Subject: Small LiDAR robot for our loan sets

Hello,

We lend robotics sets to technical schools and repair them in our own workshop. We need a small wheeled robot with a LiDAR scanner, on which students learn mapping and navigation. We would take 500 a year. You make teaching equipment in small series, so we expect short-run tooling only and final assembly by two people at a bench.

Each robot is stored in a compartment 150 mm long, wide and high. It must turn on the spot within a 150 mm circle and weigh under 500 g. It runs indoors on smooth floors at 0.5 m/s or more, over the edges of 1 mm mats and up our 1:12 ramps. Students lean on things: a hand pressing down with 20 N anywhere on top must not break it.

The scanner must see all round, from 0.15 m to 4 m, at least six times a second, and be within 30 mm at 4 m. It must qualify as a Class 1 laser product under IEC 60825-1, also when something jams it. Wheel travel must be readable to 1 mm. Scans and wheel travel go by Wi-Fi to a PC, which does the mapping.

A set of ordinary shop-bought cells must last three hours at an average of 4.5 W. Please keep the supply at 9 V nominal, to match our bench supplies. Teachers change the cells themselves, with one tool and without unplugging anything.

The robots run about 200 hours a year. Our technicians must be able to swap a wheel drive or the scanner with hand tools and no soldering. The electronics should stay visible and within reach on the assembled robot, because students plug their own sensors into it.

Kind regards,
Head of equipment, schools loan service

---

**What the floor and the students ask**

At the 500 g limit, a 1:12 ramp pulls back with 0.5 × 9.81 × 0.083 = 0.41 N. A hand adds 20 N to about 3.8 N of weight. If it presses above one wheel or caster, that point takes nearly all of it, so each must bear 24 N. At 200 hours a year and 7 turns a second, the scanner head makes 5 million turns a year.

**Two decks, because one is too small**

The controller board is 57 mm long, the scanner 60.5 mm wide and the cell holder 58 mm long. End to end they need 176 mm, and the compartment has 150. So the cells and drives go on a lower deck, with board and scanner side by side on an upper one, 130 mm across. The scanner could stand over the board, but that would hide the sockets the students use.

Four 50 mm acetal posts join the decks. The lower deck is moulded in ABS, since it carries a cell tray and motor cradles that sheet would need as extra pieces. The upper deck is flat, so it is laser-cut from 3 mm sheet. Aluminium would lie about 7 mm under the radio's antenna. Acrylic would risk cracking at one scanner leg, where only 1.3 mm is left between hole and rim. Acetal is tougher there. With 20 N on its front rim, 38.5 mm beyond the posts, its section at the posts sees 20 × 38.5 / (112 × 3² / 6) = 4.6 MPa. Even tripled at a hole, that is far under acetal's 60 or so.

**Cells between the motors**

Six AA cells in series give 9 V. In a 2 × 3 block they take 30 mm of width between two coaxial gearmotors. Each motor with its encoder reaches 29 mm inward from its front face, which leaves 2 mm to the 37 mm tray. The deck is 100 mm across its flats. Cells laid flat in one layer would take the motors' place.

At 1.2 V a cell, 4.5 W draws 0.63 A. Alkaline cells give only about 1.5 Ah at such a current, so 10.8 Wh or 2.4 hours, and three are asked. The robot therefore runs on 1.5 V lithium AA cells: 6 × 1.4 V × 3 Ah = 25 Wh, or 5.6 hours. They cost more, and the controller must bear the 10.8 V of a fresh set. At about 15 g each instead of 23, they take 48 g off the robot.

**Wheels, gearing and counts**

Two driven wheels turn the robot on the spot; four would have to scrub sideways and spoil the travel readings. A 6 V N20 gearmotor with 100:1 gearing turns at 200 rpm. A 60 mm wheel makes that 0.63 m/s, where a 40 mm wheel would reach only 0.42. On the ramp each wheel needs 0.41 × 30 / 2 = 6 mN m, against 15 rated and 60 peak.

With 24 N on one wheel, the D shaft sees 24 × 6.3 / 2.0 = 76 MPa where its flat begins, and about 24 × 7.5 × 0.42 / 0.79 = 96 MPa where it steps down to 2 mm inside the gearbox. Both are low for steel, which yields at 250 or more.

A six-pole magnet on the motor's rear shaft gives 12 counts a turn, so 1,200 a wheel turn, or 0.16 mm. On the wheel's own shaft, the same disc would resolve only 16 mm.

The wheels are moulded in ABS and carry silicone tyres. Each gearbox lies on the deck under a moulded clamp.

**Keeping the wheels down on a ramp**

The scanner puts the centre of mass a few millimetres behind the axle, so the tail weighs about 0.5 N at a caster 50 mm back. That holds the nose up with 25 N mm. Braking at 1 m/s², with the mass about 60 mm up, takes 24 N mm. Heading down a ramp, the slope adds 0.39 × 9.81 × 0.083 × 60 = 19 N mm, so a single rear caster would let the robot nose over. It gets one at each end.

With the axle at the foot of a ramp, the front ball is 50 / 12 = 4.2 mm higher. Less its 0.5 mm of clearance, the tail must sink 3.7 mm. A rigid rear caster would lift the wheels 1.8 mm instead. The rear ball therefore rides on a plunger with 5 mm of travel. Its spring has 0.11 N/mm: 0.9 N on the stop, more than the tail weighs, and 1.5 N pushed home.

The casters are printed from PA12 powder, because their claws close around the ball.

**A scanner that can be repaired**

Laser, lens and line sensor measure by triangulation. With a 31.5 mm base and a 16 mm lens, a tenth of a 7.8 µm pixel is 4000² × 0.00078 / (31.5 × 16) = 25 mm at 4 m. That is an angle of 0.05 mrad, so all three sit in one aluminium block, sawn from bar and bored. A brass weight balances it.

A slip ring would wear through 5 million turns a year. Power crosses instead between two ferrite pot cores 0.5 mm apart, and data by infrared along the axis. Both need the middle of the head free. Hence the thin 20 × 27 × 4 mm bearing around a hollow hub, and the motor to one side with a round belt.

The belt gears down 49.1 / 9.5 = 5.2 times, so 7 head turns a second take 2,170 rpm from a motor that runs at about 4,200 on 5 V. The drive gives 3 mN m at the head continuously and 8 at peak. Bringing 45 g up to speed in a second takes about 0.6; belt and bearing drag must be measured.

Fifteen teeth on the frame tell the head its angle. At 7 turns a second one passes every 9.5 ms. A timer cuts the laser 12 ms after the last tooth, so a jammed head goes dark.

Frame, rotor and cap are moulded in ABS. Catches snap over both bearing rings, and windows let the mould reach their barbs.

**Leads with slack**

Two six-wire leads and the battery pair pass through a 36 × 9 mm slot in the upper deck, with service loops below it. A four-wire lead feeds the scanner. Only the battery rail feeds the wheels, so the power switch stops them even with USB connected.

Gearmotors, scanner motor, cells, bearing, belt, laser, lens, connectors and screws are bought.

**Assembly and service**

Casters go under the lower deck first. Each wheel is pressed onto its bare gearmotor while a fork backs the output gear. Encoder and lead are soldered on, and the drive is clamped. The filled cell holder drops into the tray. The upper deck, built up on the bench, goes on with four screws from below, and the scanner on its three legs comes last.

To change cells, the teacher undoes those four screws with one hex key, stands the upper deck behind the robot and lifts the holder out. A drive then comes out as a unit with two more screws and a plug. The scanner comes off with three screws and a plug.

**Check against the brief**

- Compartment: met, 130 × 130 × 128 mm in 150 each way.
- Turning circle: met, 135 of 150 mm, over the tyres' corners and the scanner motor's lobe.
- Mass: 392 g estimated, or 440 if alkaline cells are put in, against 500; to be weighed.
- Speed: met on the level with good cells, 0.63 m/s against 0.5, less a little for rolling drag; with nearly flat cells to be tested.
- Ramp: torque and caster travel are enough. The wheels should keep about 1.7 N; to be tested.
- Mats: the caster claws clear the floor by 1.2 mm, so a 1 mm edge leaves 0.2, which printing can use up; to be tested, and the claws shortened if they catch.
- 20 N hand: missed until a toppled robot is shown to survive its fall. Upper deck and wheel shafts hold by calculation; controller board, posts, lower deck, wheels, casters, motor clamps, gearbox bushes and the scanner's cap, bearing, catches and legs to be tested. Pressed at its rim anywhere but beside the wheels, the robot tips: between wheel and caster, 20 × 26 = 520 N mm meets at most 3.8 × 44 = 167. A fall onto the scanner must be tested too, and what breaks made stronger.
- Scanner: all-round view met, as nothing stands in the scan plane 119.5 mm up. Seven turns a second, 0.15 m and 30 mm at 4 m are to be tested; the last relies on reading a tenth of a pixel.
- Laser class: not shown. Standing still, 3 mW exceeds the Class 1 limit of about 0.6, so all rests on the timer. Its 12 ms let out 36 µJ against about 38, too close for the spread of both parts. The power must come down, then the class be tested, also with a failed timer.
- Wheel travel: met while driving one way, 0.16 mm a count against 1 mm, without tyre slip. On reversing, the play of the gears adds an error, to be tested.
- Wi-Fi: met, by the radio module on the controller.
- 9 V: met with alkaline or lithium cells; rechargeable ones give 7.2 V.
- Three hours: missed with alkaline cells, 2.4 by calculation; 5.6 with lithium ones, to be tested. Does the loans service count these as ordinary cells?
- Cell change, repairs and access to the board: met, with one key, plugged units and sockets open beside the scanner.
- 200 hours a year: the makers must still state the life of motors and belt.
- Short-run tooling, assembly by two: open. Six ABS pieces and the silicone tyre need moulds, which the moulders must confirm as short-run tools; a first batch must be timed.

Some points stay open. Hard starts, above about 0.85 m/s², dip the tail and tilt the scan, so the program must keep below that. The gears are open to dust and need a cover, which isn't in the model yet. The wheel's press fit needs a closely held bore. Nothing senses a table edge or a bump, and there is no emergency stop beyond the power switch; we must ask the loans service whether its robots will run on tables and need these.

Still to do; all three hold up the release:

1. Try the controller on a fresh set of lithium cells, at 10.8 V.
2. Topple a robot over its rim, find which parts break and strengthen them. The model that follows has no such strengthening yet.
3. Lower the laser's power and prove its class.

design.py (build123d, millimetres) builds the pieces and their assembly, and ends with product, the parts list, where each made piece names the folder of its shop programs. Its other words: bodies: what moves as one, the first standing still; joins: how the copies of a body hold; joints: a tree, each at 0 in the pose drawn; stops: copies that meet at the end of a range; couples: gears, screws, belts and cables; rolls: how it runs on the floor; springs: their two ends; cables: drawn only; order: each copy with the way it comes from, and how far; show: about six seconds of the product at work; slack: loose by nature, but captive; along: threaded on before the wire is fixed; yearly: how many are made in a year; spec: the ratings, loads, sizes and flows of such a product; drives: what moves each axis; unit: two parts of one bought reducer or screw; tolerances: datums, sizes and fits that matter, by piece. Part 1 of 3:

FILE: design.py
"""Two-deck LiDAR teaching robot: differential drive, two ball casters, belt-driven laser scanner."""
from math import atan2, cos, degrees, radians, sin, sqrt, tan

from build123d import *


def polar(radius, angle):
    return radius * cos(radians(angle)), radius * sin(radians(angle))


# ---------------------------------------------------------------- chassis
DECK_D, DECK_T = 130, 3
LOWER_W = 100  # across the flats beside the wheels
LOWER_Z = 22
POST_D, POST_L, POST_CIRCLE, POST_ANGLE = 5.5, 50, 106, 30
POST_THREAD, POST_DRILL = 8.5, 10.5
M3_CLEAR, M2_CLEAR, M3_CORE, M2_CORE = 3.4, 2.4, 2.5, 1.6
TRAY_W, TRAY_L, TRAY_H, TRAY_WALL, TRAY_CORNER = 37, 64, 15.5, 2, 0.8
TRAY_RIB_T, TRAY_RIB_H, TRAY_RIB_LEAD, TRAY_RIB_X, PACK_PLAY = 1.2, 7, 3, 12, 0.25  # eight ribs locate the cell holder
PAD_L, PAD_T, PAD_H, PAD_TONGUE, PAD_Y, PAD_GRIP = 30, 6, 7, 12, -12, 0.6  # a foam pad is squeezed to 5 between the upper deck and the spine of the cell holder
STRAP_W, STRAP_L = 4, 20  # slots beside the tray
BUTTRESS_W, BUTTRESS_L, DECK_DRAFT = 7.5, 10.5, 0.6
CRADLE_X, CRADLE_L, CRADLE_H, CRADLE_FOOT, CRADLE_TOP = 26, 14, 8, 3.3, 1.3
CABLE_SLOT_L, CABLE_SLOT_W, CABLE_SLOT_Y = 36, 9, 8.5
BUTTRESS_CORES = [(sx * (TRAY_W + BUTTRESS_W - TRAY_WALL) / 2, (TRAY_L - BUTTRESS_L) / 2) for sx in (1, -1)]
FLOOR_Z = LOWER_Z + DECK_T
UPPER_Z = FLOOR_Z + POST_L
TOP_Z = UPPER_Z + DECK_T
POSTS = [(sx * POST_CIRCLE / 2 * cos(radians(POST_ANGLE)), sy * POST_CIRCLE / 2 * sin(radians(POST_ANGLE))) for sx in (1, -1) for sy in (-1, 1)]

# ---------------------------------------------------------------- casters
CASTER_Y, CASTER_PITCH = 50, 22
CASTER_LIFT = 0.5  # the front ball stands this far clear of a level floor
CASTER_H = LOWER_Z - CASTER_LIFT
CASTER_D, CASTER_FLANGE_T, CASTER_FLANGE_W, CASTER_NECK_D = 13, 4, 8, 14.6
BALL_D, BALL_PLAY, BALL_MOUTH_D, BALL_POST_D = 10, 0.25, 9.2, 4
CLAW_TIP, CLAW_ROOT, CLAW_ANGLE, CLAW_SLIT, CLAW_OFFSET = 1.2, 13.5, 30, 0.9, 1.9
TONGUE_TIP = 6.5
CLAW_ROOT_T, CLAW_WRAP = 3.2, 30  # the claws thicken inward above the ball
# the rear ball rides on a sprung plunger, so that the wheels keep their load over mats and ramps
PLUNGER_TRAVEL, PLUNGER_PLAY, PLUNGER_COLLAR_D, PLUNGER_SEAT = 5, 0.3, 15, CLAW_ROOT + 1
GUIDE_D, GUIDE_Z, GUIDE_PITCH = 18, 8, 25
COIL_SPRING_D, COIL_SPRING_WIRE, COIL_SPRING_TURNS, COIL_SPRING_FREE = 5, 0.3, 6, 17  # 0.9 N on the stop, where the robot's tail weighs 0.5 N; 1.5 N pushed home
POCKET_D, POCKET_DEPTH = 5.6, 1.5
COIL_SPRING_L = LOWER_Z + POCKET_DEPTH - PLUNGER_SEAT
CASTERS = [(-CASTER_Y, CASTER_LIFT), (CASTER_Y, 0)]  # y and height over the floor
CASTER_HOLES = [(sx * pitch / 2, y) for y, pitch in ((-CASTER_Y, CASTER_PITCH), (CASTER_Y, GUIDE_PITCH)) for sx in (-1, 1)]

# ---------------------------------------------------------------- wheel drives: N20 gearmotor, 12 x 10 face, 3 mm D shaft
GEAR_X = 49.5  # the gearbox's front
GEAR_W, GEAR_H, GEAR_L, GEAR_PLATE = 12, 10, 9, 0.8
GEAR_RATIO = 100
GEAR_MID, GEAR_THREADS, GEAR_PILLAR, GEAR_PILLAR_D = -5.4, 9, (4.4, 3.5), 2
IDLER_AT, IDLER_D, PINION_D = (2.9, -1.9), 4.8, 2
CAN_L, END_CAP_L, CAN_WALL, ARMATURE_D, TAB_PITCH = 13.5, 1.5, 1.6, 6.2, 8.8
SHAFT_D, SHAFT_FLAT, SHAFT_L, SPINDLE_D = 3, 2.5, 10, 1
MOTOR_BACK = GEAR_L + CAN_L + END_CAP_L
ENCODER_T, ENCODER_LOW, TAB_HOLE = 1, 4.8, 1.2
ENCODER_TAB_W, ENCODER_HIGH, WIRE_ROW, WIRE_PITCH, WIRE_HOLE = 9.8, 7, 5.8, 1.5, 0.6
DISC_D, DISC_T, DISC_GAP = 9, 2.2, 1.8
CLAMP_L, CLAMP_WALL, CLAMP_ROOF, CLAMP_EAR_T, CLAMP_PITCH, CLAMP_SPAN = 9, 1.2, 2, 3.3, 22, 28
CLAMP_PLAY, CLAMP_KEY, NUT_POCKET, NUT_POCKET_AF = 0.15, 0.5, 2.1, 4.05
CLAMP_PINCH = 0.2  # the feet stand this far off the deck until the screws draw the roof onto the gearbox
CLAMP_X, CLAMP_Z, CLAMP_CHANNEL = GEAR_X - GEAR_L / 2, FLOOR_Z + CLAMP_PINCH, GEAR_H - CLAMP_PINCH
CLAMP_HOLES = [(sx * CLAMP_X, sy * CLAMP_PITCH / 2) for sx in (1, -1) for sy in (-1, 1)]

# ---------------------------------------------------------------- wheels
WHEEL_D, TYRE_W, TYRE_EDGE, WHEEL_X = 60, 8, 1.2, 57
RIM_D, RIM_BORE, RIM_W = 51.4, 48, 7.4
BEAD_H, BEAD_W, TYRE_STRETCH = 0.7, 2.4, 0.5
TREADS, TREAD_W, TREAD_DEPTH = 180, 0.45, 0.35
HUB_D, HUB_OUT, HUB_IN, HUB_BOSS_D, HUB_BOSS_IN, HUB_SLIT, HUB_GRIP = 18.4, 2.3, 1.9, 7, 5, 1, 0.02
HUB_RIB_R, HUB_RIB_CRUSH, HUB_RIB_PITCH = 0.35, 0.05, 1.1
HUB_BORE_BAND = (-0.03, 0.04)  # the core pin is ground to this band at the mould's trial, so that every wheel grips
SPOKES, SPOKE_ROOT, SPOKE_TIP, SPOKE_SLOT, SLOT_FROM, SLOT_TO, SPOKE_TIP_IN = 5, 6, 4.8, 2, 10.6, 22.8, 0.5
SPOKE_PAD_W, SPOKE_PAD_H = 7, 0.8
RIGHT_WHEEL_TURN = 206
AXLE_Z = WHEEL_D / 2

# ---------------------------------------------------------------- cells: six lithium AA (IEC FR6) in a 2 x 3 holder
HOLDER_W, HOLDER_L, HOLDER_H, HOLDER_END, HOLDER_SPINE, HOLDER_LIP_L, HOLDER_LIP = 29, 58, 45, 1.8, 8, 7, 0.5
CELL_D, CELL_L, CELL_PIP_D, CELL_PIP, CELL_X, CELL_ROW, CELL_LOW = 14.3, 50.3, 5.1, 1.2, 7.75, 14.5, 8.2
EYELET_D, EYELET_BORE, EYELET_SEAT_D, EYELET_SEAT, EYELET_HEAD = 3.4, 2.4, 7.6, 0.8, 0.5
SPRING_L = HOLDER_L - 2 * HOLDER_END - EYELET_HEAD - CELL_L
SPRING_D, SPRING_TIP_D, SPRING_WIRE, SPRING_TURNS, SPRING_SEAT = 9.6, 4.4, 0.6, 4, 0.7
# x, height, and the way along y that the plus pole points
CELLS = [(sx * CELL_X, CELL_LOW + row * CELL_ROW, sx * (1 if row == 1 else -1)) for row in range(3) for sx in (1, -1)]

# ---------------------------------------------------------------- controller board
BOARD_W, BOARD_L, BOARD_T, BOARD_Y = 66, 57, 1.6, -27.5
BOARD_PITCH, BOARD_HOLE, BOARD_LIFT = (59, 50), 3.2, 5
NOTCH_W, NOTCH_DEPTH, NOTCH_Y = 20, 6.5, -2.5  # under the radio's antenna
BOARD_HOLES = [(sx * BOARD_PITCH[0] / 2, sy * BOARD_PITCH[1] / 2) for sx in (1, -1) for sy in (-1, 1)]
BOARD_Z = TOP_Z + BOARD_LIFT
RADIO_AT, RADIO, RADIO_SHIELD, RADIO_MARGIN = (19.95, NOTCH_Y, -90), (18, 25.5, 0.8), (15.8, 17.6, 2.3), 1.05  # ESP32-S3-WROOM-1
SHIELD_NOTCH, SHIELD_NOTCH_X = (4.4, 0.6, 0.6), 3.5  # over the antenna's feed
USB_AT, USB_SHELL, USB_MOUTH, USB_TONGUE = (3.65 - BOARD_W / 2, -16.2, -90), (8.94, 7.3, 3.2), (8.34, 6.2, 2.56), (6.7, 4.5, 0.7)  # USB type C
# JST sockets: x, y on the board and turn
BATTERY_SOCKET, SCANNER_SOCKET = (22.2, -25.5, 180), (-29, 15, 90)
AUX_SOCKET, I2C_SOCKET = (-24.2, 1.8, 90), (-12, -25, 0)
MOTOR_SOCKETS = [(-0.5, 24, 180), (-14.2, 24, 180)]
XH_PITCH, XH_END, XH_FRONT, XH_BACK, XH_H, XH_WALL, XH_FLOOR, XH_PLUG_TOP = 2.5, 2.45, 2.35, 3.4, 7, 0.8, 2, 9.8
ZH_PITCH, ZH_END, ZH_FRONT, ZH_BACK, ZH_H, ZH_WALL, ZH_FLOOR = 1.5, 1.5, 1.3, 2.2, 4.6, 0.5, 1.2
ZH_BEHIND, ZH_AHEAD, ZH_SIDE_H = 2, 4, 3.7  # side-entry socket, about its origin
PLUG_PLAY, PLUG_OUT = 0.04, 1.4
KNURLS, KNURL_DEPTH, KNURL_H = 30, 0.1, 2  # on the heads of the M3 socket screws

# ---------------------------------------------------------------- scanner; heights are from the underside of its frame
SCANNER_AT = (-1, 31)
LEGS = [(35, 0), (-35, -19.5), (-35, 19.5)]
HEX_AF, LEG_L, LEG_SPACER, PLATE_T = 5.5, 15, 4, 1.5
PLATE_R, PLATE_EAR_R, PLATE_BLEND, PLATE_MOTOR_GAP = 27.5, 4.3, 9, 4
PLATE_NOTCH_W = 15  # open to the rear, for the scanner's lead and plug
FRAME_R, LOBE_R, MOTOR_X, FRAME_H, WALL, DRAFT, FRAME_EDGE = 28, 12.4, -44.5, 6.2, 1.5, 1, 0.4
BOSS_D, BOSS_BORE, BOSS_DROP, EAR_H, EAR_R, EAR_ROOT, EAR_RECESS = 8.2, 5.9, 5.5, 3.5, 4.4, 7, 1
FRAME_Z = TOP_Z + LEG_L + PLATE_T + LEG_SPACER + BOSS_DROP
BEARING_BORE, BEARING_D, BEARING_W, BEARING_Z, BEARING_SPLIT = 20, 27, 4, 3.5, 23.5  # ball bearing 6704
BEARING_TOP = BEARING_Z + BEARING_W
HUB_SHOULDER_D, HUB_HOLLOW_D, HUB_TOP = 21.6, 17.2, BEARING_TOP - 0.2
SEAT_PLAY, RIB_R, RIB_CRUSH, RIB_L = 0.16, 0.5, 0.035, 2.6  # six crush ribs centre each ring in its moulded seat
CATCH_Z, CATCH_H = BEARING_TOP + 0.1, 1  # three catches of the hub snap over the inner ring
PILOT_D, TAPPING_CLEAR, TAPPING_BOSS_D, TAIL_SCREW_X = 1.8, 2.5, 4.4, -29  # for 2.2 mm tapping screws
TEETH, TOOTH_ANGLE, INDEX_ANGLE, TOOTH_R, TOOTH_T, TOOTH_TOP = 15, 12, 6, 19.5, 1.2, 5.2
SPIN_D, SPIN_L, SPIN_SHAFT_D, SPIN_SHAFT_L, SPIN_BOSS_D, SPIN_BOSS_H, SPIN_PITCH, SPIN_TAB_PITCH = 24.4, 18.4, 2, 5.5, 6, 1.2, 17, 16  # RF-310 motor
BELT_D, BELT_Z, BELT_BIG, BELT_SMALL, GROOVE_R = 1.5, 3.9, 49.1, 9.5, 0.8
PULLEY_D, PULLEY_Z, PULLEY_H, PULLEY_BORE, VEE_FLOOR, VEE_ANGLE = 10.4, 2, 3.8, 1.95, 0.85, 60
ROTOR_R, SKIRT_IN, SKIRT_OUT, SKIRT_Z, SLEEVE_T, LEDGE_D = 25.3, 22.7, 24.8, 2.3, 0.9, 25.2  # the belt passes between rotor and frame once the cap is off
FINGERS, FINGER_W, FINGER_SLIT, BARB, BARB_H = (0, 120, 240), 4, 1.1, 0.4, 1.2
BARB_Z, BOSS_FOOT = BEARING_Z - 0.15, 6
ROTOR_TOP = BEARING_TOP + WALL
SHUT_OFF = 4  # lean of the faces where a mould's halves meet
# rotary transformer: two wound halves of a P 11/7 ferrite pot core, each on a 1 mm base, face each other inside the hub
POT_D, POT_RIM_BORE, POT_POST_D, POT_BORE, POT_H, POT_SLOT, POT_BASE, POT_BASE_BORE, WINDING_SUNK = 11.1, 9.2, 4.6, 2.1, 3.25, 2.2, 1, 4, 0.2
COIL_PADS = [(7, 1.2), (7, -1.2)]  # on the back of both boards
BASE_T, BASE_INSET, BASE_TAIL, BASE_SOCKET, SPIN_SOCKET = 1.2, 0.6, -32, (0, -13, 0), (-23, -9, 180)
BASE_SCREW_R, BASE_SCREW_ANGLE, BASE_BOSS_D, BASE_BOSS_H = 8.1, 60, 4, FRAME_H - 0.5
BASE_HOLES = [*[polar(BASE_SCREW_R, side * BASE_SCREW_ANGLE) for side in (1, -1)], (TAIL_SCREW_X, 0)]
HEAD_TURN = 202.5  # the head looks along its own +x
HEAD_BOARD_T, HEAD_BOARD_R = 1, 25  # the board lies flat on the rotor
HEAD_TOP = ROTOR_TOP + HEAD_BOARD_T
CAP_SCREW_R, CAP_SCREW_ANGLES = 20, (-44, 136)
CAP_SCREWS = [polar(CAP_SCREW_R, a) for a in CAP_SCREW_ANGLES]
CAP_FOOT, CAP_BOSS_CLEAR = 12.6, 5.2  # the cap stands on two bosses of the rotor, which pass through the board
SENSOR_SOCKET, LASER_SOCKET = (-8.3, 6, 90), (-8.3, -15.6, 90)
GATE, GATE_SLOT, GATE_Z = (5.2, 3), 2.4, 2.8  # light gate
# Laser, lens and line sensor sit in one aluminium block. Base 31.5 x focal length 16: a tenth of a 7.8 um pixel is 6 mm at 2 m and 25 mm at 4 m
MOUNT_X, MOUNT_BAR, MOUNT_FROM, MOUNT_TO = -1.5, 11, -26, 25
MOUNT_FRONT, MOUNT_TOP, SCAN_Z = MOUNT_X + MOUNT_BAR, HEAD_TOP + MOUNT_BAR, HEAD_TOP + MOUNT_BAR / 2
MOUNT_SCREWS, PEGS = ([(x, y) for y in (-15.3, 18.4)] for x in (6.3, 1.5))
MOUNT_SINK_D, MOUNT_SINK, LEAD_IN = 4.2, 3, 0.3
PEG_D, PEG_FLATS, PEG_H, PEG_HOLE, PEG_DRILL = 2, 1.4, 3, 2.1, 2.6
INSERT_D, INSERT_L, INSERT_GRIP, INSERT_BOSS_D = 3, 3, 0.05, 5.6  # brass inserts M2 x 3
LASER_D, LASER_L, LASER_SEAT, LASER_EXIT_D, LASER_PLAY, BASELINE, TOE_IN = 6, 10, 9, 4, 0.05, 31.5, 6
LENS_Y, LENS_D, LENS_PITCH, LENS_L, LENS_BORE, LENS_HEAD_D, LENS_HEAD_L = 11, 8, 0.5, 12, 6.6, 9, 3  # M8 x 0.5 board lens
GLASS_R, GLASS_T, GLASS_SUNK, FOCAL_LENGTH, BACK_FOCUS, FOCUS_RANGE = 8.2, 2, 0.5, 16, 14.7, 1000
SENSOR, SENSOR_GLASS, SENSOR_ROOM_D, SENSOR_ROOM = (8.4, 1.6, 0.8), 0.1, 9, 2
SENSOR_BOARD, SENSOR_SCREW_PITCH, SENSOR_THREAD, SENSOR_DRILL = (22, 10, 1), 15, 3.8, 5
SENSOR_TRIM = 0.4  # the sensor board slides this far each way, to bring the pixel row onto the spot
SENSOR_WIRE_ROW, SENSOR_WIRE_PITCH, SENSOR_WIRE_HOLE = 2.3, 1.3, 0.5
PIXEL_X = MOUNT_X + SENSOR[2] - SENSOR_GLASS
LENS_X = PIXEL_X + BACK_FOCUS + FOCAL_LENGTH**2 / FOCUS_RANGE + GLASS_T + GLASS_SUNK  # the barrel's front, in focus
WEIGHT_D, WEIGHT_H, WEIGHT_AT = 7.5, MOUNT_BAR - MOUNT_SINK, (-18.3, 6.7)  # balances the optics
HEAD_SCREWS = [*MOUNT_SCREWS, WEIGHT_AT]
CAP_D, CAP_Z, CAP_H, CAP_EDGE, CAP_DRAFT = 60.5, 7.1, 17.2, 1.2, 0.6
CAP_WELL_D, CAP_WELL_FLOOR, CAP_WELL_WALL = 4.6, 1, 1
LENS_WINDOW, LENS_WINDOW_AT, LASER_WINDOW_D, LASER_WINDOW_Y, WINDOWS_FROM = (9, 10.5), (10.7, 14), 6, -19.1, 17.5
CAP_KEY_AT, CAP_KEY_T = (-6.5, 21, 15), 1  # turned half round, the cap lands on the optics with this rib


def standing(radius, height):
    return Solid.make_cylinder(radius, height)


def level(z):
    return Plane.XY.offset(z)


def teardrop(big, small, x):
    """Two circles, one at the origin and one at x < 0, joined by their tangents."""
    s = (big - small) / -x
    c = sqrt(1 - s * s)
    a, b = (-big * s, big * c), (x - small * s, small * c)
    with BuildSketch(mode=Mode.PRIVATE) as shape:
        with BuildLine():
            ThreePointArc((a[0], -a[1]), (big, 0), a)
            Line(a, b)
            ThreePointArc(b, (x - small, 0), (b[0], -b[1]))
            Line((b[0], -b[1]), (a[0], -a[1]))
        make_face()
    return shape.face()


def sector(inner, outer, start, end):
    """Part of a ring between two angles."""
    with BuildSketch(mode=Mode.PRIVATE) as shape:
        with BuildLine():
            Line(polar(inner, start), polar(outer, start))
            ThreePointArc(polar(outer, start), polar(outer, (start + end) / 2), polar(outer, end))
            Line(polar(outer, end), polar(inner, end))
            ThreePointArc(polar(inner, end), polar(inner, (start + end) / 2), polar(inner, start))
        make_face()
    return shape.face()


def turned(profile):
    """A solid of revolution about z from (radius, height) corners."""
    with BuildPart(mode=Mode.PRIVATE) as body:
        with BuildSketch(Plane.XZ):
            Polygon(*profile, align=None)
        revolve(axis=Axis.Z)
    return body.part


def ring(bore, d, height):
    with BuildPart() as part:
        add(standing(d / 2, height))
        Hole(bore / 2)
    return part.part


def lean(height, angle=DRAFT):
    return height * tan(radians(angle))


def drill_point(d):
    """The height of a 118 degree point."""
    return d / 2 / tan(radians(59))


def blind_hole(d, depth):
    """Drilled from z = 0 toward +z."""
    return turned([(0, 0), (d / 2, 0), (d / 2, depth), (0, depth + drill_point(d))])


def tapped_hole(d, core, thread, drill):
    """A blind thread from z = 0 toward +z."""
    return turned([(0, 0), (d / 2, 0), (d / 2, thread), (core / 2, thread), (core / 2, drill), (0, drill + drill_point(core))])


def pin_row(ways, pitch):
    return [(k - (ways - 1) / 2) * pitch for k in range(ways)]


# ================================================================ chassis
def make_lower_deck():
    with BuildPart() as deck:
        with BuildSketch():
            Circle(DECK_D / 2)
            Rectangle(LOWER_W, DECK_D + 2, mode=Mode.INTERSECT)
            with Locations(*POSTS, *CASTER_HOLES):
                Circle(M3_CLEAR / 2, mode=Mode.SUBTRACT)
            with Locations(*CLAMP_HOLES):
                Circle(M2_CLEAR / 2, mode=Mode.SUBTRACT)
            with Locations(*[(sx * (TRAY_W + STRAP_W) / 2, (STRAP_L - TRAY_L) / 2) for sx in (1, -1)]):
                Rectangle(STRAP_W, STRAP_L, mode=Mode.SUBTRACT)
        extrude(amount=DECK_T)
        # cell tray with its rear buttresses, which are cored from below
        with BuildSketch(level(DECK_T)):
            RectangleRounded(TRAY_W, TRAY_L, TRAY_CORNER)
            with Locations((0, (TRAY_L - BUTTRESS_L) / 2)):
                RectangleRounded(TRAY_W + 2 * BUTTRESS_W, BUTTRESS_L, TRAY_CORNER)
        extrude(amount=TRAY_H, taper=DECK_DRAFT)
        with BuildSketch(level(DECK_T)):
            RectangleRounded(TRAY_W - 2 * TRAY_WALL - 0.3, TRAY_L - 2 * TRAY_WALL - 0.3, 0.6)
        extrude(amount=TRAY_H, taper=-DECK_DRAFT, mode=Mode.SUBTRACT)
        with BuildSketch():
            with Locations(*BUTTRESS_CORES):
                Rectangle(BUTTRESS_W - TRAY_WALL, BUTTRESS_L - 2 * TRAY_WALL)
        extrude(amount=DECK_T + TRAY_H - TRAY_WALL, taper=DECK_DRAFT, mode=Mode.SUBTRACT)
        # ribs at the holder's end plates, with a lead-in on top
        w, l, rib_top = HOLDER_W + 2 * PACK_PLAY, HOLDER_L + 2 * PACK_PLAY, DECK_T + TRAY_RIB_H
        with BuildPart():
            with BuildSketch(level(DECK_T)):
                with GridLocations(0, HOLDER_L - HOLDER_END, 1, 2):
                    Rectangle(TRAY_W - TRAY_WALL, TRAY_RIB_T)
                with GridLocations(2 * TRAY_RIB_X, TRAY_L - 2 * TRAY_WALL, 2, 2):
                    Rectangle(TRAY_RIB_T, TRAY_WALL)
            extrude(amount=TRAY_RIB_H, taper=DECK_DRAFT)
            for z, grow in ((DECK_T, 0), (rib_top - TRAY_RIB_LEAD, 2 * lean(TRAY_RIB_H - TRAY_RIB_LEAD))):
                with BuildSketch(level(z)):
                    Rectangle(w + grow, l + grow)
            with BuildSketch(level(rib_top)):
                Rectangle(TRAY_W - 2 * TRAY_WALL, TRAY_L - 2 * TRAY_WALL)
            loft(ruled=True, mode=Mode.SUBTRACT)
        # seat of the rear caster's spring
        with Locations((0, CASTER_Y)):
            add(standing(POCKET_D / 2, POCKET_DEPTH), mode=Mode.SUBTRACT)
        # cradle walls on both sides of each motor can
        inner, slope = GEAR_W / 2 + CLAMP_PLAY, lean(CRADLE_H)
        for sx, sy in ((1, 1), (1, -1), (-1, 1), (-1, -1)):
            for z, thick, back in ((DECK_T, CRADLE_FOOT, 0), (DECK_T + CRADLE_H, CRADLE_TOP, slope)):
                with BuildSketch(level(z)):
                    with Locations((sx * (CRADLE_X + CRADLE_L / 2), sy * (inner + back + thick / 2))):
                        Rectangle(CRADLE_L - 2 * back, thick)
            loft()
    return deck.part


def make_upper_deck():
    with BuildPart() as deck:
        with BuildSketch():
            Circle(DECK_D / 2)
            with Locations(*POSTS, *[(x, y + BOARD_Y) for x, y in BOARD_HOLES], *[(x + SCANNER_AT[0], y + SCANNER_AT[1]) for x, y in LEGS]):
                Circle(M3_CLEAR / 2, mode=Mode.SUBTRACT)
            with Locations((0, CABLE_SLOT_Y)):
                SlotOverall(CABLE_SLOT_L, CABLE_SLOT_W, mode=Mode.SUBTRACT)
            with Locations((0, PAD_Y)):
                RectangleRounded(PAD_T - PAD_GRIP, PAD_TONGUE - PAD_GRIP, 0.5, mode=Mode.SUBTRACT)
        extrude(amount=DECK_T)
    return deck.part


def make_pad():
    """At its free size, as cut from the sheet; its tongue, toward +y, is pressed into the upper deck."""
    with BuildPart() as pad:
        with BuildSketch() as outline:
            Rectangle(PAD_L, PAD_H, align=(Align.CENTER, Align.MAX))
            Rectangle(PAD_TONGUE, DECK_T, align=(Align.CENTER, Align.MIN))
            fillet(outline.vertices(), 1)
        extrude(amount=PAD_T)
    return pad.part


def make_post():
    with BuildPart() as post:
        add(standing(POST_D / 2, POST_L))
        chamfer(post.edges().filter_by(GeomType.CIRCLE), 0.2)
        with Locations(Location(), Location((0, 0, POST_L), (180, 0, 0))):
            add(tapped_hole(3, M3_CORE, POST_THREAD, POST_DRILL), mode=Mode.SUBTRACT)
    return post.part


def ball_claws():
    """The part of a caster that holds the ball; the floor is z = 0."""
    r, room = CASTER_D / 2, BALL_D / 2 + BALL_PLAY
    lip = BALL_D / 2 - sqrt(room**2 - (BALL_MOUTH_D / 2) ** 2)
    wrap = (room * cos(radians(CLAW_WRAP)), BALL_D / 2 + room * sin(radians(CLAW_WRAP)))
    with BuildPart(mode=Mode.PRIVATE) as claws:
        with BuildSketch(Plane.XZ):
            with BuildLine():
                Polyline((r, BALL_D / 2 + 1), (r, PLUNGER_SEAT), (0, PLUNGER_SEAT), (0, BALL_D), (BALL_POST_D / 2, BALL_D),
                         (BALL_POST_D / 2 + 0.3, CLAW_ROOT), (r - CLAW_ROOT_T, CLAW_ROOT), wrap)
                RadiusArc(wrap, (BALL_MOUTH_D / 2, lip), room)
                Polyline((BALL_MOUTH_D / 2, lip), (BALL_MOUTH_D / 2 + 0.2, CLAW_TIP), (BALL_MOUTH_D / 2 + 0.95, CLAW_TIP))
                RadiusArc((BALL_MOUTH_D / 2 + 0.95, CLAW_TIP), (r, BALL_D / 2 + 1), -2 * r)
            make_face()
        revolve(axis=Axis.Z)
        # four gaps part the claws; a short pointed tongue stays in each
        half = CLAW_OFFSET + CLAW_SLIT / 2
        for k in range(4):
            a = radians(CLAW_ANGLE + 45 + 90 * k)
            with BuildSketch(Plane((0, 0, 0), x_dir=(-sin(a), cos(a), 0), z_dir=(cos(a), sin(a), 0)).offset(BALL_POST_D / 2)):
                Polygon((half + 0.6, 0), (half, BALL_D / 2 - 1), (half, CLAW_ROOT - 0.2), (half - CLAW_SLIT, CLAW_ROOT - 0.2), (half - CLAW_SLIT, TONGUE_TIP + 3), (0.5, TONGUE_TIP),
                        (-0.5, TONGUE_TIP), (CLAW_SLIT - half, TONGUE_TIP + 3), (CLAW_SLIT - half, CLAW_ROOT - 0.2), (-half, CLAW_ROOT - 0.2), (-half, BALL_D / 2 - 1), (-half - 0.6, 0), align=None)
            extrude(amount=r, dir=(cos(a), sin(a), 0), mode=Mode.SUBTRACT)
        # a rib ties each tongue to the post that bears on the ball
        with BuildSketch(level(BALL_D)):
            with PolarLocations(r / 2, 4, CLAW_ANGLE + 45):
                Rectangle(r - 1.4, 2 * (half - CLAW_SLIT) - 0.6)
        extrude(amount=CLAW_ROOT - BALL_D + 0.5)
    return claws.part


def caster_flange(pitch, d):
    with BuildSketch(mode=Mode.PRIVATE) as shape:
        SlotCenterToCenter(pitch, CASTER_FLANGE_W)
        Circle(d / 2)
        with GridLocations(pitch, 0, 2, 1):
            Circle(M3_CLEAR / 2, mode=Mode.SUBTRACT)
    return shape.sketch


def make_caster():
    flange = CASTER_H - CASTER_FLANGE_T
    with BuildPart() as caster:
        add(ball_claws())
        add(turned([(0, PLUNGER_SEAT), (CASTER_D / 2, PLUNGER_SEAT), (CASTER_NECK_D / 2, flange), (0, flange)]))
        with BuildSketch(level(flange)):
            add(caster_flange(CASTER_PITCH, CASTER_NECK_D))
        extrude(amount=CASTER_FLANGE_T)
    return caster.part


def make_plunger():
    """Its collar rests on the guide's step, and goes up as far as the deck; the spring stands inside the collar."""
    top, r, pocket = LOWER_Z - PLUNGER_TRAVEL, PLUNGER_COLLAR_D / 2, POCKET_D / 2
    with BuildPart() as plunger:
        add(ball_claws())
        add(turned([(pocket, PLUNGER_SEAT), (r, PLUNGER_SEAT), (r, top - LEAD_IN), (r - LEAD_IN, top), (pocket + LEAD_IN, top), (pocket, top - LEAD_IN)]))
    return plunger.part


def make_guide():
    r, bore, room = GUIDE_D / 2, CASTER_D / 2 + PLUNGER_PLAY, PLUNGER_COLLAR_D / 2 + PLUNGER_PLAY
    with BuildPart() as guide:
        add(turned([(0, GUIDE_Z), (r - 1, GUIDE_Z), (r, GUIDE_Z + 1), (r, LOWER_Z), (0, LOWER_Z)]))
        with BuildSketch(level(LOWER_Z)):
            add(caster_flange(GUIDE_PITCH, GUIDE_D))
        extrude(amount=-CASTER_FLANGE_T)
        add(turned([(0, GUIDE_Z), (bore, GUIDE_Z), (bore, PLUNGER_SEAT), (room, PLUNGER_SEAT), (room, LOWER_Z - LEAD_IN), (room + LEAD_IN, LOWER_Z), (0, LOWER_Z)]), mode=Mode.SUBTRACT)
    return guide.part


def make_caster_spring():
    return ring(COIL_SPRING_D - 2 * COIL_SPRING_WIRE, COIL_SPRING_D, COIL_SPRING_L)


def make_ball():
    with BuildPart() as ball:
        Sphere(BALL_D / 2)
    return ball.part


def make_clamp():
    """Its feet are at z = 0, the motor's axis along x."""
    inner = GEAR_W / 2 + CLAMP_PLAY + lean(GEAR_H, DECK_DRAFT)
    with BuildPart() as clamp:
        with BuildSketch():
            RectangleRounded(CLAMP_L, CLAMP_SPAN, 3)
        extrude(amount=CLAMP_EAR_T, taper=DECK_DRAFT)
        with BuildSketch():
            Rectangle(CLAMP_L, 2 * (inner + CLAMP_WALL))
        extrude(amount=CLAMP_CHANNEL + CLAMP_ROOF, taper=DECK_DRAFT)
        fillet(clamp.edges().filter_by(Axis.X).group_by(Axis.Z)[-1], 1)
        # the channel narrows between the gearbox's plates, and so holds the motor endwise
        with BuildSketch():
            Rectangle(CLAMP_L + 1, 2 * inner)
            with GridLocations(0, 2 * inner, 1, 2):
                Rectangle(GEAR_L - 2 * GEAR_PLATE - 3 * CLAMP_PLAY, 2 * CLAMP_KEY, mode=Mode.SUBTRACT)
        extrude(amount=CLAMP_CHANNEL, taper=DECK_DRAFT, mode=Mode.SUBTRACT)
        with BuildSketch(level(CLAMP_EAR_T)):
            with GridLocations(0, CLAMP_PITCH, 1, 2):
                RegularPolygon(NUT_POCKET_AF / 2, 6, major_radius=False)
        extrude(amount=-NUT_POCKET, mode=Mode.SUBTRACT)
        with GridLocations(0, CLAMP_PITCH, 1, 2):
            Hole(M2_CLEAR / 2)
    return clamp.part


# ================================================================ wheels; the axle is z, the outer side +z
def d_section(d, flat):
    with BuildSketch(mode=Mode.PRIVATE) as shape:
        Circle(d / 2)
        with Locations((flat, 0)):
            Rectangle(d, d, mode=Mode.SUBTRACT)
    return shape.sketch


def rim_seat():
    """Half the section where tyre and rim meet, from the bead's crest outward."""
    r = RIM_D / 2
    return [(r + BEAD_H, BEAD_W / 2 - BEAD_H), (r, BEAD_W / 2)]


def make_wheel():
    r, bore, half = RIM_D / 2, RIM_BORE / 2, RIM_W / 2
    with BuildPart() as wheel:
        with BuildSketch(level(-HUB_IN)) as star:
            Circle(HUB_D / 2)
            with PolarLocations(0, SPOKES):
                Polygon((0, -SPOKE_ROOT / 2 - 0.3), (bore + 0.5, -SPOKE_TIP / 2), (bore + 0.5, SPOKE_TIP / 2), (0, SPOKE_ROOT / 2 + 0.3), align=None)
            fillet(star.vertices().filter_by(lambda v: Vector(v.X, v.Y).length < HUB_D), 0.8)
            with PolarLocations((SLOT_FROM + SLOT_TO) / 2, SPOKES):
                SlotOverall(SLOT_TO - SLOT_FROM, SPOKE_SLOT, mode=Mode.SUBTRACT)
        extrude(amount=HUB_IN + HUB_OUT)
        fillet(wheel.edges().group_by(Axis.Z)[-1], 0.35)
        # the hub is cored from the inner side, and the spokes thin toward the rim
        add(turned([(HUB_BOSS_D / 2, -HUB_IN), (HUB_D / 2 - WALL, -HUB_IN), (HUB_D / 2 - WALL - 0.2, -0.2), (HUB_BOSS_D / 2, -0.2)]), mode=Mode.SUBTRACT)
        add(turned([(HUB_D / 2 + 1, -HUB_IN), (r, -HUB_IN), (r, -SPOKE_TIP_IN)]), mode=Mode.SUBTRACT)
        with BuildSketch(level(-SPOKE_TIP_IN - 0.3)):
            with PolarLocations(bore, SPOKES):
                RectangleRounded(2 * SPOKE_PAD_H, SPOKE_PAD_W, 0.5)
        extrude(amount=SPOKE_TIP_IN + HUB_OUT + 0.6)
        side = [*rim_seat(), (r - lean(half), half), (bore + lean(half, 2), half)]
        add(turned([*side, (bore, 0), *[(x, -z) for x, z in reversed(side)]]))
        add(turned([(0, -HUB_BOSS_IN), (HUB_BOSS_D / 2, -HUB_BOSS_IN), (HUB_BOSS_D / 2 + lean(HUB_BOSS_IN, 2), 0), (0, 0)]))
        # bore for the N20 motor's 3 mm D shaft, slit so that it springs; two crush ribs on its flat take up the mould's tolerance
        with BuildSketch():
            add(d_section(SHAFT_D - HUB_GRIP, SHAFT_FLAT - HUB_GRIP))
            with Locations(*[(SHAFT_FLAT - SHAFT_D / 2 - HUB_RIB_CRUSH + HUB_RIB_R, y) for y in pin_row(2, HUB_RIB_PITCH)]):
                Circle(HUB_RIB_R, mode=Mode.SUBTRACT)
        extrude(amount=HUB_BOSS_IN, both=True, mode=Mode.SUBTRACT)
        add(turned([(0, -HUB_BOSS_IN), (SHAFT_D / 2 + 0.4, -HUB_BOSS_IN), (0, SHAFT_D / 2 + 0.4 - HUB_BOSS_IN)]), mode=Mode.SUBTRACT)
        with BuildSketch(Plane.YZ):
            wide = HUB_SLIT / 2 + lean(HUB_BOSS_IN, 0.8)
            Polygon((HUB_SLIT / 2, 0), (wide, HUB_BOSS_IN), (-wide, HUB_BOSS_IN), (-HUB_SLIT / 2, 0), (-wide, -HUB_BOSS_IN), (wide, -HUB_BOSS_IN), align=None)
        extrude(amount=HUB_D / 2 + 0.5, dir=(-1, 0, 0), mode=Mode.SUBTRACT)
    return wheel.part


def make_tyre():
    """Its bore is 2% under the rim, so it grips."""
    r, half = WHEEL_D / 2, TYRE_W / 2
    side = [*[(x - TYRE_STRETCH, z) for x, z in (*rim_seat(), (RIM_D / 2, half))], (r, half)]
    with BuildPart() as tyre:
        with BuildSketch(Plane.XZ) as section:
            Polygon(*[(x, -z) for x, z in side], *reversed(side), align=None)
            fillet(section.vertices().group_by(Axis.X)[-1], TYRE_EDGE)
        revolve(axis=Axis.Z)
        # cross grooves, which run out on the shoulders
        groove = Box(2 * TREAD_DEPTH, TREAD_W, TYRE_W, mode=Mode.PRIVATE)
        add(tyre.part.cut(*(PolarLocations(r, TREADS, start_angle=180 / TREADS) * groove)), mode=Mode.REPLACE, clean=False)
    return tyre.part


# ================================================================ N20 gearmotor; its front is z = 0, its shaft points to +z
def can_section():
    with BuildSketch(mode=Mode.PRIVATE) as shape:
        Circle(GEAR_W / 2)
        Rectangle(GEAR_W, GEAR_H, mode=Mode.INTERSECT)
    return shape.sketch


def make_gearbox():
    idlers, pillars = [IDLER_AT, (-IDLER_AT[0], -IDLER_AT[1])], [GEAR_PILLAR, (-GEAR_PILLAR[0], -GEAR_PILLAR[1])]
    with BuildPart() as box:
        with BuildSketch(level(-GEAR_PLATE), level(-GEAR_L)):
            RectangleRounded(GEAR_W, GEAR_H, 0.6)
        extrude(amount=GEAR_PLATE)
        with BuildSketch(level(GEAR_MID)):
            RectangleRounded(2 * GEAR_PILLAR[0] + GEAR_PILLAR_D, GEAR_H - 0.6, 0.6)
            with Locations(*idlers):
                Circle(PINION_D / 2 + 0.1, mode=Mode.SUBTRACT)
        extrude(amount=0.5)
        with BuildSketch():
            with Locations(*pillars):
                Circle(GEAR_PILLAR_D / 2 - 0.1)
        extrude(amount=-GEAR_L)
        add(standing(2, GEAR_PLATE))
        with Locations((0, 0, GEAR_PLATE)):
            Hole(SHAFT_D / 2 + 0.02, 2 * GEAR_PLATE)
            Hole(PINION_D / 2 + 0.1)
        with GridLocations(GEAR_THREADS, 0, 2, 1):
            Hole(0.8, GEAR_PLATE)
    return box.part


def make_idler():
    """A stack of cluster gears on its pin, between the outer plates."""
    z0, z1, small, big = GEAR_PLATE - GEAR_L, -GEAR_PLATE, PINION_D / 2, IDLER_D / 2
    steps = [(0.5, z0, z0 + 0.2), (big, z0 + 0.2, z0 + 0.9), (small, z0 + 0.9, z0 + 1.7), (big, z0 + 1.7, z0 + 2.4), (small, z0 + 2.4, GEAR_MID + 0.8),
             (big, GEAR_MID + 0.8, GEAR_MID + 1.9), (small, GEAR_MID + 1.9, z1 - 0.2), (0.5, z1 - 0.2, z1)]
    with BuildPart() as stack:
        add(turned([(0, z0), *[(r, z) for r, a, b in steps for z in (a, b)], (0, z1)]))
    return stack.part


def make_output_shaft():
    gear = Vector(*IDLER_AT).length - PINION_D / 2 - 0.05
    with BuildPart() as shaft:
        add(turned([(0, GEAR_MID), (PINION_D / 2, GEAR_MID), (PINION_D / 2, -3), (gear, -3), (gear, -GEAR_PLATE - 0.05), (SHAFT_D / 2, -GEAR_PLATE - 0.05),
                    (SHAFT_D / 2, SHAFT_L - 0.2), (SHAFT_D / 2 - 0.2, SHAFT_L), (0, SHAFT_L)]))
        with Locations((SHAFT_FLAT, 0, 1.2)):
            Box(SHAFT_D, SHAFT_D, SHAFT_L, align=(Align.CENTER, Align.CENTER, Align.MIN), mode=Mode.SUBTRACT)
    return shaft.part


def make_motor_can():
    with BuildPart() as can:
        with BuildSketch(level(-GEAR_L)):
            add(can_section())
        extrude(amount=-CAN_L)
        with Locations((0, 0, -GEAR_L - CAN_L)):
            add(standing(GEAR_H / 2 - CAN_WALL, CAN_L - 1), mode=Mode.SUBTRACT)
        Hole(SPINDLE_D / 2 + 0.02, MOTOR_BACK)
        # crimps that hold the magnets
        with BuildSketch(*[Plane.XZ.offset(side * GEAR_H / 2) for side in (1, -1)]):
            with Locations(*[(x, -GEAR_L - CAN_L / 2) for x in (-2.2, 2.2)]):
                SlotOverall(5, 0.9, rotation=90)
        extrude(amount=0.25, both=True, mode=Mode.SUBTRACT)
    return can.part


def make_end_cap():
    with BuildPart() as cap:
        with BuildSketch(level(-MOTOR_BACK)):
            add(can_section())
            Circle(SPINDLE_D / 2 + 0.02, mode=Mode.SUBTRACT)
        extrude(amount=END_CAP_L)
        with BuildSketch(level(-MOTOR_BACK)):
            with GridLocations(TAB_PITCH, 0, 2, 1):
                Rectangle(0.3, 1)
        extrude(amount=-ENCODER_T - 0.5)
    return cap.part


def make_armature():
    r, tail, front = SPINDLE_D / 2, -MOTOR_BACK - ENCODER_T - DISC_GAP - DISC_T, -GEAR_L - 1.05
    back = -GEAR_L - CAN_L + 0.05
    with BuildPart() as armature:
        add(turned([(0, tail), (r, tail), (r, back), (1.2, back), (1.2, back + 2.5), (ARMATURE_D / 2, back + 2.5), (ARMATURE_D / 2, front - 1), (1, front - 1), (1, front), (r, front),
                    (r, 0.1 - GEAR_L), (PINION_D / 2, 0.1 - GEAR_L), (PINION_D / 2, GEAR_MID - 0.3), (0, GEAR_MID - 0.3)]))
    return armature.part


def make_magnet_disc():
    with BuildPart() as disc:
        add(standing(DISC_D / 2, DISC_T))
        chamfer(disc.edges().filter_by(GeomType.CIRCLE), 0.3)
        Hole(SPINDLE_D / 2 - 0.006)
    return disc.part


def encoder_outline():
    """The motor's section, with a tab on top for the six wires."""
    with BuildSketch(mode=Mode.PRIVATE) as shape:
        Circle(GEAR_W / 2)
        Rectangle(GEAR_W, 2 * ENCODER_LOW, mode=Mode.INTERSECT)
        RectangleRounded(ENCODER_TAB_W, ENCODER_HIGH, 0.8, align=(Align.CENTER, Align.MIN))
    return shape.sketch


def make_encoder_board():
    with BuildPart() as board:
        extrude(encoder_outline(), amount=ENCODER_T)
        Hole(SPINDLE_D / 2 + 0.3)
        with GridLocations(TAB_PITCH, 0, 2, 1):
            Hole(TAB_HOLE / 2)
        with Locations(*[(x, WIRE_ROW) for x in pin_row(6, WIRE_PITCH)]):
            Hole(WIRE_HOLE / 2)
    return board.part


# ================================================================ cell holder; stands on z = 0, cells along y
def make_holder():
    inside = HOLDER_L - 2 * HOLDER_END
    with BuildPart() as holder:
        with BuildSketch(Plane.XZ.offset(inside / 2), Plane.XZ.offset(-HOLDER_L / 2)):
            with Locations((0, HOLDER_H / 2)):
                RectangleRounded(HOLDER_W, HOLDER_H, 0.8)
            with Locations(*[(x, CELL_LOW + CELL_ROW / 2 + 1.2) for x in (-CELL_X, CELL_X)]):
                Rectangle(5.5, 1.6, mode=Mode.SUBTRACT)
        extrude(amount=HOLDER_END)
        # spine, floor and roof, scalloped for the cells
        with BuildSketch(Plane.XZ):
            with Locations((0, HOLDER_H / 2)):
                Rectangle(HOLDER_SPINE, HOLDER_H)
            with Locations((0, 0.5), (0, HOLDER_H - 0.5)):
                Rectangle(2 * CELL_X + 3, 1)
            with Locations(*[(x, z) for x, z, _ in CELLS]):
                Circle(CELL_D / 2 + 0.02, mode=Mode.SUBTRACT)
        extrude(amount=inside / 2, both=True)
        # lips at the rear end, which the cells snap past
        with BuildSketch(Plane.XZ.offset(-inside / 2)):
            with Locations((0, HOLDER_H / 2)):
                Rectangle(HOLDER_W - 4, HOLDER_H)
            for x, z, _ in CELLS:
                with Locations((x, z)):
                    Circle(CELL_D / 2 + 0.04, mode=Mode.SUBTRACT)
                with Locations((1.5 * x, z)):
                    Rectangle(CELL_X, CELL_D - 2 * HOLDER_LIP, mode=Mode.SUBTRACT)
        extrude(amount=HOLDER_LIP_L)
        for x, z, way in CELLS:
            with Locations(Plane((x, way * HOLDER_L / 2, z), z_dir=(0, way, 0))):
                CounterBoreHole(EYELET_D / 2, EYELET_SEAT_D / 2, EYELET_SEAT, HOLDER_END)
            with Locations(Plane((x, -way * inside / 2, z), z_dir=(0, way, 0))):
                Hole(SPRING_D / 2 - 0.01, SPRING_SEAT)
    return holder.part


def make_eyelet():
    """Plus contact: its head lies inside the holder's end, its star is rolled over outside."""
    through = HOLDER_END - EYELET_SEAT
    with BuildPart() as eyelet:
        add(turned([(0, -EYELET_HEAD), (3, -EYELET_HEAD), (3, 0), (EYELET_D / 2, 0), (EYELET_D / 2, through), (3, through), (2.9, through + 0.5),
                    (EYELET_BORE / 2 + 0.4, through + 0.8), (EYELET_BORE / 2, through + 0.4), (EYELET_BORE / 2, 0), (0, 0)]))
        with BuildSketch(level(through)):
            with PolarLocations(3, 8):
                Polygon((-1.2, 0), (0.2, -0.45), (0.2, 0.45), align=None)
        extrude(amount=1, mode=Mode.SUBTRACT)
    return eyelet.part


def make_contact_spring():
    """Conical minus spring, 8 long when free, at its fitted length; its closed foot coil is pressed into the holder's end."""
    r, points = SPRING_WIRE / 2, []
    for angle in range(0, 360 * SPRING_TURNS + 1, 20):
        share = min(max(angle - 260, 0) / (360 * SPRING_TURNS - 440), 1)
        radius = (SPRING_D - (SPRING_D - SPRING_TIP_D) * share) / 2 - r
        points.append((radius * cos(radians(angle)), radius * sin(radians(angle)), r - SPRING_SEAT + (SPRING_L + SPRING_SEAT - SPRING_WIRE) * share))
    with BuildPart() as spring:
        with BuildLine() as coil:
            Spline(*points)
        with BuildSketch(Plane(coil.line @ 0, z_dir=coil.line % 0)):
            Circle(r)
        sweep()
    return spring.part


def make_cell():
    r, top = CELL_D / 2, CELL_L - CELL_PIP
    with BuildPart() as cell:
        add(turned([(0, 0), (r - 0.4, 0), (r, 0.5), (r, top - 0.5), (r - 0.4, top), (CELL_PIP_D / 2, top), (CELL_PIP_D / 2, CELL_L), (0, CELL_L)]))
    return cell.part


# ================================================================ controller board and JST connectors
def controller_outline():
    with BuildSketch(mode=Mode.PRIVATE) as shape:
        Rectangle(BOARD_W, BOARD_L)
        with Locations((BOARD_W / 2, NOTCH_Y)):
            Rectangle(2 * NOTCH_DEPTH, NOTCH_W, mode=Mode.SUBTRACT)
        fillet(shape.vertices(), 0.8)
    return shape.sketch


def make_controller():
    with BuildPart() as board:
        extrude(controller_outline(), amount=BOARD_T)
        with Locations(*BOARD_HOLES):
            Hole(BOARD_HOLE / 2)
    return board.part


def make_radio():
    """The module's own board; its antenna is at +y."""
    with BuildPart() as radio:
        Box(*RADIO, align=(Align.CENTER, Align.CENTER, Align.MIN))
        with Locations(*[(side * RADIO[0] / 2, y - 3, 0) for side in (1, -1) for y in pin_row(14, 1.27)]):
            Cylinder(0.25, 2 * RADIO[2], mode=Mode.SUBTRACT)
    return radio.part


def make_radio_shield():
    with BuildPart() as shield:
        with BuildSketch(level(RADIO[2])):
            with Locations((0, (RADIO_SHIELD[1] - RADIO[1]) / 2 + RADIO_MARGIN)):
                RectangleRounded(*RADIO_SHIELD[:2], 0.4)
        extrude(amount=RADIO_SHIELD[2])
        chamfer(shield.edges().group_by(Axis.Z)[-1], 0.2)
        with Locations((SHIELD_NOTCH_X, RADIO_SHIELD[1] - RADIO[1] / 2 + RADIO_MARGIN, RADIO[2])):
            Box(*SHIELD_NOTCH, align=(Align.CENTER, Align.MAX, Align.MIN), mode=Mode.SUBTRACT)
    return shield.part

def make_usb_socket():
    """Its mouth looks to -y."""
    (w, deep, h), mouth = USB_SHELL, Plane.XZ.offset(USB_SHELL[1] / 2)
    with BuildPart() as socket:
        with BuildSketch(mouth):
            with Locations((0, h / 2)):
                RectangleRounded(w, h, 1.3)
        extrude(amount=-deep)
        with BuildSketch(mouth):
            with Locations((0, h / 2)):
                SlotOverall(USB_MOUTH[0], USB_MOUTH[2])
        extrude(amount=-USB_MOUTH[1], mode=Mode.SUBTRACT)
        with Locations((0, USB_MOUTH[1] - deep / 2, h / 2)):
            Box(*USB_TONGUE, align=(Align.CENTER, Align.MAX, Align.CENTER))
        with Locations(*[(side * (w / 2 - 0.2), y, h / 4) for side in (1, -1) for y in (-1.05, 3.1)]):
            Box(0.3, 1, h / 2)
    return socket.part


def upright_socket(ways, pitch, end, front, back, height, wall, floor):
    """A top-entry socket about the middle of its pin row; two slots in its back key the plug, and its foot is notched in front of each pin."""
    w = (ways - 1) * pitch + 2 * end
    with BuildPart() as socket:
        with Locations((0, (front - back) / 2, height / 2)):
            Box(w, front + back, height)
        with Locations((0, (front - back) / 2, floor + height / 2)):
            Box(w - 2 * wall, front + back - 2 * wall, height, mode=Mode.SUBTRACT)
        with Locations(*[(side * (ways - 1) * pitch / 2, -back, floor + 1 + height / 2) for side in (1, -1)]):
            Box(pitch / 2, 3 * wall, height, mode=Mode.SUBTRACT)
        with Locations(*[(x, front, 0) for x in pin_row(ways, pitch)]):
            Box(pitch / 2, front, floor, mode=Mode.SUBTRACT)
    return socket.part


def upright_plug(ways, pitch, end, front, back, height, wall, floor, top):
    w, depth = (ways - 1) * pitch + 2 * end, front + back - 2 * wall
    with BuildPart() as plug:
        with BuildSketch(level(floor)):
            with Locations((0, (front - back) / 2)):
                Rectangle(w - 2 * wall - 2 * PLUG_PLAY, depth - 2 * PLUG_PLAY)
            with Locations(*[(side * (ways - 1) * pitch / 2, wall - back) for side in (1, -1)]):
                Rectangle(pitch / 2 - 0.2, wall)
        extrude(amount=top - floor)
        with Locations((0, -back, floor + 0.5)):
            Box(w, 2 * wall + 2 * PLUG_PLAY, 1, mode=Mode.SUBTRACT)
        with Locations((0, (front - back) / 2, top - wall / 2)):
            Box(w, depth + wall, wall)
        with Locations(*[(x, 0, top) for x in pin_row(ways, pitch)]):
            Box(0.7 * pitch, 0.7 * pitch, 2, mode=Mode.SUBTRACT)
    return plug.part


def side_socket(ways, pitch, end, behind, ahead, height):
    """A side-entry socket; its mouth looks to -y, its contacts' tails lie behind it."""
    with BuildPart() as socket:
        with Locations((0, (behind - ahead) / 2, height / 2)):
            Box(ways * pitch + 2 * end, behind + ahead, height)
        chamfer(socket.edges().filter_by(Axis.X).group_by(Axis.Z)[-1].sort_by(Axis.Y)[-1], 0.6)
        with Locations((0, -ahead, height / 2)):
            Box(ways * pitch + 0.6, 2 * ahead, height - 1, mode=Mode.SUBTRACT)
        with Locations(*[(x, behind + 0.3, height / 4) for x in pin_row(ways, pitch)]):
            Box(pitch / 3, 0.6, height / 2)
    return socket.part


def side_plug(ways, pitch, ahead, height):
    with BuildPart() as plug:
        with Locations((0, -(ahead + PLUG_OUT) / 2, height / 2)):
            Box(ways * pitch + 0.6 - 2 * PLUG_PLAY, ahead + PLUG_OUT, height - 1 - 2 * PLUG_PLAY)
        with Locations((0, -ahead - PLUG_OUT + 0.4, height / 2 + 0.2)):
            Box(ways * pitch + 1.6, 0.8, height - 0.6)
    return plug.part


XH = (XH_PITCH, XH_END, XH_FRONT, XH_BACK, XH_H, XH_WALL, XH_FLOOR)
ZH = (ZH_PITCH, ZH_END, ZH_FRONT, ZH_BACK, ZH_H, ZH_WALL, ZH_FLOOR)


def make_battery_socket():
    return upright_socket(2, *XH)


def make_battery_plug():
    return upright_plug(2, *XH, XH_PLUG_TOP)


def make_scanner_socket():
    return upright_socket(4, *XH)


def make_scanner_plug():
    return upright_plug(4, *XH, XH_PLUG_TOP)


def make_aux_socket():
    return upright_socket(6, *ZH)


def make_i2c_socket():
    return upright_socket(5, *ZH)


def make_base_socket():
    return upright_socket(4, *ZH)


def make_base_plug():
    return upright_plug(4, *ZH, ZH_H + PLUG_OUT)


def make_sensor_socket():
    return upright_socket(5, *ZH)


def make_sensor_plug():
    return upright_plug(5, *ZH, ZH_H + PLUG_OUT)


def make_laser_socket():
    return upright_socket(2, *ZH)


def make_laser_plug():
    return upright_plug(2, *ZH, ZH_H + PLUG_OUT)


def make_motor_socket():
    return side_socket(6, ZH_PITCH, ZH_END, ZH_BEHIND, ZH_AHEAD, ZH_SIDE_H)


def make_motor_plug():
    return side_plug(6, ZH_PITCH, ZH_AHEAD, ZH_SIDE_H)


def make_spin_socket():
    return side_socket(2, ZH_PITCH, ZH_END, ZH_BEHIND, ZH_AHEAD, ZH_SIDE_H)


def make_spin_plug():
    return side_plug(2, ZH_PITCH, ZH_AHEAD, ZH_SIDE_H)


# ================================================================ scanner, fixed part; z is the head's axis
def make_plate():
    with BuildPart() as plate:
        with BuildSketch() as outline:
            add(teardrop(PLATE_R, LOBE_R, MOTOR_X))
            with Locations((LEGS[1][0], 0)):
                Rectangle(DECK_D, DECK_D, align=(Align.MAX, Align.CENTER), mode=Mode.SUBTRACT)
                SlotCenterToCenter(2 * LEGS[2][1], 2 * PLATE_EAR_R, rotation=90)
            with Locations((LEGS[0][0] / 2, 0)):
                SlotCenterToCenter(LEGS[0][0], 2 * PLATE_EAR_R)
            fillet(outline.vertices().filter_by(lambda v: PLATE_R - 2 < v.X < PLATE_R), PLATE_BLEND)
            fillet(outline.vertices().filter_by(lambda v: abs(v.X - LEGS[1][0] - PLATE_EAR_R) < 0.01 and abs(v.Y) < LEGS[2][1] - 0.01), 0.5)
            with Locations((MOTOR_X, 0)):
                Circle(SPIN_D / 2 + PLATE_MOTOR_GAP, mode=Mode.SUBTRACT)
            with Locations((BASE_SOCKET[0], PLATE_R - BASE_SOCKET[1])):
                SlotCenterToCenter(2 * PLATE_R, PLATE_NOTCH_W, rotation=90, mode=Mode.SUBTRACT)
            fillet(outline.vertices().filter_by(lambda v: abs(abs(v.X - BASE_SOCKET[0]) - PLATE_NOTCH_W / 2) < 0.01 and v.Y > PLATE_R - 4), 1)
            with Locations(*LEGS):
                Circle(M3_CLEAR / 2, mode=Mode.SUBTRACT)
        extrude(amount=PLATE_T)
    return plate.part


def catch_windows():
    """The room under the barb of each of the hub's catches, through which the mould reaches it."""
    back = (BEARING_BORE - SEAT_PLAY) / 2 - 0.06
    half = degrees(FINGER_W / 2 / back)
    room = turned([(back - lean(CATCH_Z), 0), (BEARING_D, 0), (BEARING_D, CATCH_Z), (back, CATCH_Z)])
    pin = lambda a: sector(back - 1, back + 1.1, a - half, a + half).moved(Pos(0, 0, CATCH_Z))
    return [room & extrude(pin(a), amount=CATCH_Z, dir=(0, 0, -1), taper=-SHUT_OFF, mode=Mode.PRIVATE) for a in FINGERS]


def crush_rib():
    """Stands on z = 0; its pointed end leads the bearing in."""
    return turned([(0, 0), (RIB_R, 0), (RIB_R, RIB_L - 0.6), (RIB_R - 0.25, RIB_L), (0, RIB_L)])
